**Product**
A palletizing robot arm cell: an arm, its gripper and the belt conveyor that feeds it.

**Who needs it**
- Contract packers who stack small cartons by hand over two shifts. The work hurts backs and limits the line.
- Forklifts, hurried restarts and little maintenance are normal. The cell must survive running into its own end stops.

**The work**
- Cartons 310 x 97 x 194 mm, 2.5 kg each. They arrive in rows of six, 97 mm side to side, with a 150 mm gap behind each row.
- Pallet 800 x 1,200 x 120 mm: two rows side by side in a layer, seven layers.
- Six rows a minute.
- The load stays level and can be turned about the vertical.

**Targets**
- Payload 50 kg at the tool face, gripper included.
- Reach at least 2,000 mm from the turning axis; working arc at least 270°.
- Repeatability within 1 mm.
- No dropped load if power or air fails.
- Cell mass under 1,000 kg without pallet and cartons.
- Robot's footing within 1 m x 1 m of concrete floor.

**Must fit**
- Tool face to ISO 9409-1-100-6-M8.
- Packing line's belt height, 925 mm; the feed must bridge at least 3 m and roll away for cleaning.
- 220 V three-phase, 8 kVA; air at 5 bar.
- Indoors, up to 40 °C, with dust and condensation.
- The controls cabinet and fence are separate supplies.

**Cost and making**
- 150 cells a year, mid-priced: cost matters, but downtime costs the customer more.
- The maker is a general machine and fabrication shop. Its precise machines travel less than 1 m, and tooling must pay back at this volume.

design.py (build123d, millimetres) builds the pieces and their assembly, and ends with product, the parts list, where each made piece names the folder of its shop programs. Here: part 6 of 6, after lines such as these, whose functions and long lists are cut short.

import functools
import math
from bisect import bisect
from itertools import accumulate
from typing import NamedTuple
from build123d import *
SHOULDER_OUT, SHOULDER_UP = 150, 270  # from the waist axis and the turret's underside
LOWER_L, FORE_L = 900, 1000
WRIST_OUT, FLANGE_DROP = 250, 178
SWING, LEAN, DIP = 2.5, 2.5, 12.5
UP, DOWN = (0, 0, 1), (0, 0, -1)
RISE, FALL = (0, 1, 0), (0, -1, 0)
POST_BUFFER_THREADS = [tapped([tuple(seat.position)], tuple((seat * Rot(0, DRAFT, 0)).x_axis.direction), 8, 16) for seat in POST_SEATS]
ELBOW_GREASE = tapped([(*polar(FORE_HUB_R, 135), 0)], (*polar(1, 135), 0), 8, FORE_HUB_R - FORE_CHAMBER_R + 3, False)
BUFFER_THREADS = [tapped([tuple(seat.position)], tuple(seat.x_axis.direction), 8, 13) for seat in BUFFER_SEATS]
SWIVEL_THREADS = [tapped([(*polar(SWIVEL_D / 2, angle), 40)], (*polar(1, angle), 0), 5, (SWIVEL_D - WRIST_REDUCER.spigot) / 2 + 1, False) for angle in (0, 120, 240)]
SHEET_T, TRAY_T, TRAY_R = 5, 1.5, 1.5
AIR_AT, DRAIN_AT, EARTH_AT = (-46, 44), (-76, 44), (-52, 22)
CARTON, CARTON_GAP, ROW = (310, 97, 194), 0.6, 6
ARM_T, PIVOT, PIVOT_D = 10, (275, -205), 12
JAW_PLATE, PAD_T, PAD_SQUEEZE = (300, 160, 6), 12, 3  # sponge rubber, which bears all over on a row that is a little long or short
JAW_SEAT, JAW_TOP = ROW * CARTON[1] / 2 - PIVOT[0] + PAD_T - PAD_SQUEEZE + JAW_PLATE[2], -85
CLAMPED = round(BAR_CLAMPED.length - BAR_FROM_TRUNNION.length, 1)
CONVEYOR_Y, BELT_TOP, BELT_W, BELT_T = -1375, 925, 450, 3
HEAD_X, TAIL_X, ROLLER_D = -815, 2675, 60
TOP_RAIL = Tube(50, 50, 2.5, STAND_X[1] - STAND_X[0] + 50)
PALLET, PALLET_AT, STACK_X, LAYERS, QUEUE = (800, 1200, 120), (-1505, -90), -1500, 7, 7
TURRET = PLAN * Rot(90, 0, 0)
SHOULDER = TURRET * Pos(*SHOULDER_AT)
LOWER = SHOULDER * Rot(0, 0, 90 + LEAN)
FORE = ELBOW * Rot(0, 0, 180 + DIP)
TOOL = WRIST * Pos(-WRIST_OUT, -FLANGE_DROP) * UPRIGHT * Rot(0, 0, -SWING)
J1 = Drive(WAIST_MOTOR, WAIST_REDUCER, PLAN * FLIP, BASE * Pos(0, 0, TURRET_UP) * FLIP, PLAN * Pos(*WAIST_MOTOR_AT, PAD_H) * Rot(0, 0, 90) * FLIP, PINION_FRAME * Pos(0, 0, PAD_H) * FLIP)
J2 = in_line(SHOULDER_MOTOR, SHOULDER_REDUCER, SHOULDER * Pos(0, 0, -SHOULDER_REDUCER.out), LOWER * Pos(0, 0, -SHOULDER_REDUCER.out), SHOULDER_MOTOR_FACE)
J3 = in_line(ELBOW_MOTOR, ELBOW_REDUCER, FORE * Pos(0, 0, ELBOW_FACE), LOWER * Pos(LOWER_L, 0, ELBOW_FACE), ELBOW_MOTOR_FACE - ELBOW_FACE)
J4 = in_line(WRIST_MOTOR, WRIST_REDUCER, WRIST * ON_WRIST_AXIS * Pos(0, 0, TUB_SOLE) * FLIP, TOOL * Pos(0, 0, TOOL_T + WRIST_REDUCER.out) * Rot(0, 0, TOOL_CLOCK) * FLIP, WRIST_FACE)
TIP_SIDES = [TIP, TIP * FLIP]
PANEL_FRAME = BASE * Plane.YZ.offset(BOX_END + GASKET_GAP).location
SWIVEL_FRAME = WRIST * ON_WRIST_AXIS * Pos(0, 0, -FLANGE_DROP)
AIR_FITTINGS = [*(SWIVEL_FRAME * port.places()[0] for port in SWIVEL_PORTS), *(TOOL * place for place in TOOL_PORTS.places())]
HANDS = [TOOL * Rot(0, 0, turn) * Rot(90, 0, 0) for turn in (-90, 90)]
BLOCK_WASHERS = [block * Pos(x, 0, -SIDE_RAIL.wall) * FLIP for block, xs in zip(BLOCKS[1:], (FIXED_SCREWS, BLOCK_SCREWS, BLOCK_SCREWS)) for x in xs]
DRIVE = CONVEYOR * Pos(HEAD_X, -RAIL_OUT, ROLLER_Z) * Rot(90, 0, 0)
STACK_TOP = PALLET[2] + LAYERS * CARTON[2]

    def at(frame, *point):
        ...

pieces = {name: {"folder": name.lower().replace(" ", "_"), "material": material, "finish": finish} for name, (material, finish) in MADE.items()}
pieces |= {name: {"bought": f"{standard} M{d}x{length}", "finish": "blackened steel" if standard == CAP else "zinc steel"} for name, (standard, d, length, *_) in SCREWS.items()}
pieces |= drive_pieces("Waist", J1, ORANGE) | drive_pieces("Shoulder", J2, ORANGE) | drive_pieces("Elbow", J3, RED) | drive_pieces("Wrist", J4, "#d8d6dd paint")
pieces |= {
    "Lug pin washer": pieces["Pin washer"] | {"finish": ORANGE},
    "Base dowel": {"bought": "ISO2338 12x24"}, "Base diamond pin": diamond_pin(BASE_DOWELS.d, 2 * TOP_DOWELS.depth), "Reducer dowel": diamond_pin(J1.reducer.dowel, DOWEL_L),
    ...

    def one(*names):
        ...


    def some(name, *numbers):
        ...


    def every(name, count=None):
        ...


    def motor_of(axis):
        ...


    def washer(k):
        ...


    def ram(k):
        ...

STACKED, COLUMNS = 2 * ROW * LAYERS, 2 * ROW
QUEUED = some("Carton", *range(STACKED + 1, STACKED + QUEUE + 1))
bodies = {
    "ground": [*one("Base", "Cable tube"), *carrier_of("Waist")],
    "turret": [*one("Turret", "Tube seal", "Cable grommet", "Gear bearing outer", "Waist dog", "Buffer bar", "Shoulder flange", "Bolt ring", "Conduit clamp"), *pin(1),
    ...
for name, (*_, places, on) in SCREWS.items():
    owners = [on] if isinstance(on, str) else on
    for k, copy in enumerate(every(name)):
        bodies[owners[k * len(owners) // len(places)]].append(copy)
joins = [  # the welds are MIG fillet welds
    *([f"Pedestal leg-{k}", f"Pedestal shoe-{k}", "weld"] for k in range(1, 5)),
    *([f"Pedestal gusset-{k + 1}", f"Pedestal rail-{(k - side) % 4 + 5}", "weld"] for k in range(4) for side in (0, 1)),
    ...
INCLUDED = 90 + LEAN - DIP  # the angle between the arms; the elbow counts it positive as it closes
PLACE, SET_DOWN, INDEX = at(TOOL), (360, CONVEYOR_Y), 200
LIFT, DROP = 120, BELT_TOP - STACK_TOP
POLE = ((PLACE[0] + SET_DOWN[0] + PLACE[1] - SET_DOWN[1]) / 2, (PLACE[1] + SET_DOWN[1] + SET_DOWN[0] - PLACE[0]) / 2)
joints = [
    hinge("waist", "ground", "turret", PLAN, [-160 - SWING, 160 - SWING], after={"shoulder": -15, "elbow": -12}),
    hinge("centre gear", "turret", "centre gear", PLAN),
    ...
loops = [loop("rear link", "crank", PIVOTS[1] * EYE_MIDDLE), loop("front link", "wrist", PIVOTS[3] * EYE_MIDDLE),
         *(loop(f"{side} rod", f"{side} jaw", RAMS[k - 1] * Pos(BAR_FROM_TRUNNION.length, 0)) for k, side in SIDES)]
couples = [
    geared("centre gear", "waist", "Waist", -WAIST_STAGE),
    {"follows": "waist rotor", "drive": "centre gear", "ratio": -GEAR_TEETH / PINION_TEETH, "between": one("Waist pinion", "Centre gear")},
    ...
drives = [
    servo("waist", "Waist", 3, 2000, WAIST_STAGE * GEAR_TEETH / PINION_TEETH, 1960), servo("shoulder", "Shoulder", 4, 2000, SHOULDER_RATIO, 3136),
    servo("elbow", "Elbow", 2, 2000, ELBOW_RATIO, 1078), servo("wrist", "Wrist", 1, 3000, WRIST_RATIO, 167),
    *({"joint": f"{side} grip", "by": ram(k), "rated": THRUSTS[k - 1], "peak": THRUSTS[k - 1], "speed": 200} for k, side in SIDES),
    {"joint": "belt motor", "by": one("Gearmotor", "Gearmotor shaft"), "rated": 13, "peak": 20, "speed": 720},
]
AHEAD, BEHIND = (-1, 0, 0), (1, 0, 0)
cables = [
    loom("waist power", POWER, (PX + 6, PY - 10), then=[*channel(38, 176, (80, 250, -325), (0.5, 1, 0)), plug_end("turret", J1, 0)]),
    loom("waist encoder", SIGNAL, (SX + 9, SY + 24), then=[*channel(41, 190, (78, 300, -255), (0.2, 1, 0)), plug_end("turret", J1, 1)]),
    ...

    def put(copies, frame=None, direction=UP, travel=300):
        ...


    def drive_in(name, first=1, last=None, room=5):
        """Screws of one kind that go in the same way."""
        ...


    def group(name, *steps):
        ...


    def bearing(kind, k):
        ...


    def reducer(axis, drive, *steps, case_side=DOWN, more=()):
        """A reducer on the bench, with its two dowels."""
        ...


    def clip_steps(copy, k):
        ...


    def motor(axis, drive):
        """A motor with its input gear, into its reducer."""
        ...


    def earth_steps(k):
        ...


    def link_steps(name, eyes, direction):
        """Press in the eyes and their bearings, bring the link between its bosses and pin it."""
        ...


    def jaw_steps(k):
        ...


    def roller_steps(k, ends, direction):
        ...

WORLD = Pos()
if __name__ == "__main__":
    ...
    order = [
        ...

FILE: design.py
        group("Waist motor", put([*motor_of("Waist"), "Waist motor rotor-1"]), put("Waist motor O-ring-1", WORLD, DOWN, 70),
              put("Waist pinion-1", WORLD, DOWN, 70), put("Pinion washer-1", WORLD, DOWN, 20), drive_in("Pinion screw")),
        put("@Waist motor", WORLD, UP, 600), drive_in("Waist motor screw"),
        reducer("Shoulder", J2, put("Port plug-5", TURRET, UP, 20), case_side=UP), put("@Shoulder reducer", TURRET, DOWN, 300),
        put("Shoulder flange-1", TURRET, DOWN, 200), put("Bolt ring-1", TURRET, UP, 60), drive_in("Shoulder case screw"),
        *motor("Shoulder", J2), put("Grease nipple-2", TURRET, DOWN, 20), put("Conduit clamp-1", TURRET, UP, 60), drive_in("Conduit clamp screw"),
        put("Buffer bar-1", TURRET, UP, 200), drive_in("Buffer bar screw"),
        put("Shoulder buffer-1", TURRET, BUFFER_THREADS[0].out, 20), put("Rear shoulder buffer-1", TURRET, BUFFER_THREADS[1].out, 20),
        put("Lower arm-1", TURRET, UP, 300), drive_in("Hub bolt"), put("Elbow buffer-1", LOWER, RISE, 20), put("Rear elbow buffer-1", LOWER, FALL, 20),
        put(every("Arm grommet", 2), LOWER, DOWN, 20), *clip_steps("Cable clip-1", 1),
        group("forearm", put("Forearm-1"), reducer("Elbow", J3, put("Port plug-6", FORE, UP, 20)), put("@Elbow reducer", FORE, UP, 100), drive_in("Elbow case screw"), *motor("Elbow", J3),
              put("Grease nipple-3", FORE, ELBOW_GREASE.out, 20), put("Wrist grease nipple-2", FORE, RISE, 20), put([*every("Forearm grommet", 2), "Blanking plug-1"], FORE, DOWN, 20),
              *(put(f"Crank buffer-{k}", FORE, holes.out, 20) for k, holes in enumerate(POST_BUFFER_THREADS, 1)), *clip_steps("Elbow cable clip-1", 3),
              put("Crank stub-1", FORE, DOWN, 250), drive_in("Stub screw"),
              group("crank", put("Bell crank-1"), put(bearing("Crank", 1), FORE, DOWN, 80), put(bearing("Crank", 2), FORE, DOWN, 80),
                    put("Crank shim-1", FORE, DOWN, 30), put("Crank cap-1", FORE, DOWN, 30), drive_in("Crank cap screw")),
              put("@crank", FORE, DOWN, 250), put("Stub shim-1", FORE, DOWN, 150), put("Stub ring-1", FORE, DOWN, 150), drive_in("Stub ring screw"),
              *(step for k, side in enumerate(TIP_SIDES, 1) for step in (put(bearing("Tip", k), side, UP, 40), put(f"Tip seal-{k}", side, UP, 20)))),
        put("@forearm", TURRET, DOWN, 300), drive_in("Head bolt"),
        group("wrist", put("Wrist housing-1"), put("Cheek grommet-1", TURRET, DOWN, 40), *clip_steps("Cable clip-2", 2),
              group("wrist flange", put("Wrist flange-1"), put("Wrist grease nipple-1", WORLD, UP, 20)), put("@wrist flange", WORLD, DOWN, 80),
              reducer("Wrist", J4, put("Port plug-7", WORLD, DOWN, 20)), put("@Wrist reducer", WORLD, DOWN, 80), drive_in("Wrist case screw"),
              *motor("Wrist", J4), put("Valve-1", TURRET, DOWN, 20), drive_in("Valve screw"),
              group("swivel", put("Swivel collar-1"), *(put(f"Swivel seal-{k}", WORLD, DOWN, 30) for k in (3, 2, 1)), *(put(f"Air fitting-{k}", AIR_FITTINGS[k - 1], UP, 10) for k in (1, 2))),
              put("@swivel", WORLD, DOWN, 60), *(put(f"Swivel set screw-{k}", SWIVEL_FRAME, hole.out, 20) for k, hole in enumerate(SWIVEL_THREADS, 1)),
              put("Tool flange-1", WORLD, DOWN, 40), drive_in("Tool flange screw"), put(some("Air fitting", 3, 4), WORLD, DOWN, 10)),
        put("@wrist", TURRET, AHEAD, 300), put("Wrist shaft-1", TURRET, UP, 200), put("Wrist sleeve-1", TURRET, DOWN, 60), put("Wrist cap-1", TURRET, UP, 30),
        drive_in("Wrist cap screw"), drive_in("Pin screw", 6, 6), put(washer(5), TURRET, DOWN, 30), drive_in("Pin screw", 5, 5),
        *link_steps("Rear link", (1, 2), BEHIND), *link_steps("Front link", (3, 4), RISE),
        *(put([power, f"Small plug-{k}"], drive.sockets()[0], UP, 20)
          for k, (drive, power) in enumerate(zip((J1, J2, J3, J4), (*every("Power plug", 2), *one("Elbow power plug", "Wrist power plug"))), 1)),
        put("Head cover-1", TURRET, UP, 100), drive_in("Head cover screw"), put(every("Head plug", 2), TURRET, UP, 20),
        put("Elbow plate-1", TURRET, UP, 100), drive_in("Elbow plate screw"), put("Elbow grommet-1", TURRET, DOWN, 12),
        put(["Terminal strip-1", *every("Cover post", 3)], TURRET, UP, 40), drive_in("Terminal screw"),
        put("Elbow cover-1", TURRET, UP, 60), drive_in("Elbow cover screw"),
        group("adapter", put("Gripper adapter-1"), put("Tool dowel-1", WORLD, UP, 20), put(one("Gripper dowel", "Gripper diamond pin"), WORLD, DOWN, 20)),
        put("@adapter", WORLD, DOWN, 60), drive_in("Adapter screw"),
        group("gripper", put("Gripper channel-1"), put("Check block-1", WORLD, DOWN, 120), drive_in("Check block screw"),
              group("rams", put("Trunnion pin-1"), *(step for k, hand in enumerate(HANDS, 1) for step in (
                  put(ram(k), hand, UP, 120), put(f"Trunnion sleeve-{k}", hand, UP, 90), put(f"Arch-{k}", hand, UP, 40)))),
              put("@rams", WORLD, DOWN, 200), drive_in("Arch screw", 1, 4), drive_in("Arch screw", 5, 8), *jaw_steps(1), *jaw_steps(2)),
        put("@gripper", WORLD, DOWN, 60), put(every("Gripper washer", 4), WORLD, DOWN, 120), drive_in("Gripper screw"),
        group("conveyor", put(every("Stand leg", 4)), put(every("Long rail", 2), WORLD, DOWN, 100), put(some("Cross rail", 1, 2), WORLD, DOWN, 100), put(every("Nut plate", 8), WORLD, DOWN, 50),
              put(some("Cross rail", 3, 4), WORLD, UP, 100), put(every("Top rail", 2), WORLD, UP, 100), put(every("Side rail", 2), WORLD, UP, 100), put(every("Belt bed", 2), WORLD, UP, 100),
              put(every("Jack lug", 2), WORLD, DOWN, 30), put(some("Tube cap", 1, 2), WORLD, AHEAD, 30), put(some("Tube cap", 3, 4), WORLD, BEHIND, 30),
              group("feet", put(every("Levelling foot", 4)), put(every("Foot nut", 4), WORLD, UP, 70)), put("@feet", WORLD, DOWN, 60),
              *(put([f"Castor fork-{k}", f"Castor wheel-{k}"], WORLD, DOWN, 30) for k in range(1, 5)),
              *roller_steps(1, one("Drive end", "Roller end"), AHEAD), *roller_steps(2, some("Roller end", 2, 3), BEHIND),
              {"put": ["Conveyor belt-1"], "in_place": "threaded"}, drive_in("Jack screw"), put(every("Carton sensor", 2), WORLD, UP, 20), drive_in("Sensor screw"),
              *(put([f"Idler axle-{k}", f"Idler shell-{k}"], WORLD, DOWN, 60) for k in (1, 2, 3)), drive_in("Idler screw", 1, 3, TOP_RAIL.h), drive_in("Idler screw", 4, 6, TOP_RAIL.h),
              *(step for k, last in ((1, 3), (4, 5), (6, 7)) for step in (put(some("Block washer", *range(k, last + 1)), BLOCK_WASHERS[k - 1], UP, 10), drive_in("Block screw", k, last))),
              put("Drive plate-1", DRIVE, UP, 80), drive_in("Drive plate screw"), put(one("Gearmotor", "Gearmotor shaft"), DRIVE, DOWN, 60), drive_in("Gearmotor screw"),
              put("Small plug-5", DRIVE, BEHIND, 20), put("Motor switch-1", DRIVE, DOWN, 70), drive_in("Switch screw"), *earth_steps(3), *earth_steps(4),
              put("Pulley key-1", DRIVE, BEHIND, 12), group("belt drive", put(every("Pulley", 2)), {"put": ["Toothed belt-1"], "in_place": "opened"}), put("@belt drive", DRIVE, UP, 60),
              put(every("Pulley set screw", 2), DRIVE, BEHIND, 12), put(every("Guard post", 2), DRIVE, UP, 60), put("Belt guard-1", DRIVE, UP, 80), drive_in("Guard screw")),
        put("@conveyor", WORLD, FALL, 800),
        put("Pallet-1", WORLD, AHEAD, 900),
        *(put(some("Carton", *range(k * COLUMNS + 1, (k + 1) * COLUMNS + 1)), WORLD, AHEAD, 800) for k in range(LAYERS)),
        put(every("Low carton", ROW), WORLD, AHEAD, 600), put(QUEUED, WORLD, UP, 250),
    ]

    def reach(x, y, z, turn, grip):
        out, up = math.hypot(x, y) - SHOULDER_OUT - WRIST_OUT, z + FLANGE_DROP - SHOULDER.position.Z
        span, swing = math.hypot(out, up), math.degrees(math.atan2(-y, -x)) - SWING
        included = math.degrees(math.acos((LOWER_L ** 2 + FORE_L ** 2 - span ** 2) / (2 * LOWER_L * FORE_L)))
        lean = 90 - math.degrees(math.atan2(up, out) + math.acos((LOWER_L ** 2 + span ** 2 - FORE_L ** 2) / (2 * LOWER_L * span)))
        moves = {"waist": swing, "shoulder": lean - LEAN, "elbow": INCLUDED - included, "wrist": turn - swing, "near grip": grip, "far grip": grip}
        return {name: round(value, 1) for name, value in moves.items()}

    def over_row(turn, lift, grip):
        """The gripper at the row, which has gone so far round and up; the pads end 5 mm above its underside."""
        place = (Pos(*POLE) * Rot(0, 0, turn) * Pos(PLACE[0] - POLE[0], PLACE[1] - POLE[1])).position
        return reach(place.X, place.Y, STACK_TOP + 5 + JAW_PLATE[1] - JAW_TOP - PIVOT[1] + lift, turn, grip)

    def carry(turn, lift):
        return over_row(turn, lift, CLAMPED) | {"row.turn": turn, "row.slide": lift}

    def belt(travel):
        return {"queue": travel, "belt motor": round(math.degrees(travel / (ROLLER_D / 2 + BELT_T / 2)), 1)}

    STEPS = 10
    show = [
        {"move": over_row(0, 0, 0), "seconds": 0.4},
        {"move": carry(0, 0), "seconds": 0.4},
        {"move": carry(0, LIFT), "seconds": 0.4},
        *({"move": carry(90 * k / STEPS, LIFT) | belt(INDEX * k / STEPS), "seconds": 0.16, "steady": True} for k in range(1, STEPS + 1)),
        *({"move": carry(90, LIFT + (DROP - LIFT) * k / 5), "seconds": 0.16, "steady": True} for k in range(1, 6)),
        {"move": over_row(90, DROP, 0), "seconds": 0.4},
        {"move": over_row(90, 2 * LIFT, 0), "seconds": 0.8},
        {"move": over_row(0, 2 * LIFT, 0) | {"wrist": -180}, "seconds": 1.8},
    ]

    ARM_KG, GRIPPER_KG, PEDESTAL_KG, CONVEYOR_KG = 460, 14, 160, 150
    product = {
        "name": "Four-axis palletizing robot, 50 kg, with gripper, pedestal and conveyor",
        "yearly": 150,
        "pieces": pieces, "bodies": bodies, "joins": joins, "joints": joints, "loops": loops, "couples": couples, "drives": drives,
        "tools": [{"on": "Tool flange-1", "at": at(TOOL), "payload_kg": 50}],
        "cables": cables, "order": order, "show": show,
        "stands": False,  # only the shoes are anchored; the conveyor's feet and the pallet just stand on the floor
        "mounted": [*every("Pedestal shoe", 4), *every("Levelling foot", 4), "Pallet-1"],
        "spec": {"grams": 1000 * (ARM_KG + GRIPPER_KG + PEDESTAL_KG + CONVEYOR_KG), "volts": 220, "watts": 8000, "mates": [["Tool flange-1", "PCD 100"]],
                 "flows": [{"of": "air", "bar": 5, "in": at(PANEL_FRAME, *AIR_AT, SHEET_T + 22), "out": at(PANEL_FRAME, *AIR_AT, SHEET_T - 14), "bore": 4}]},
    }
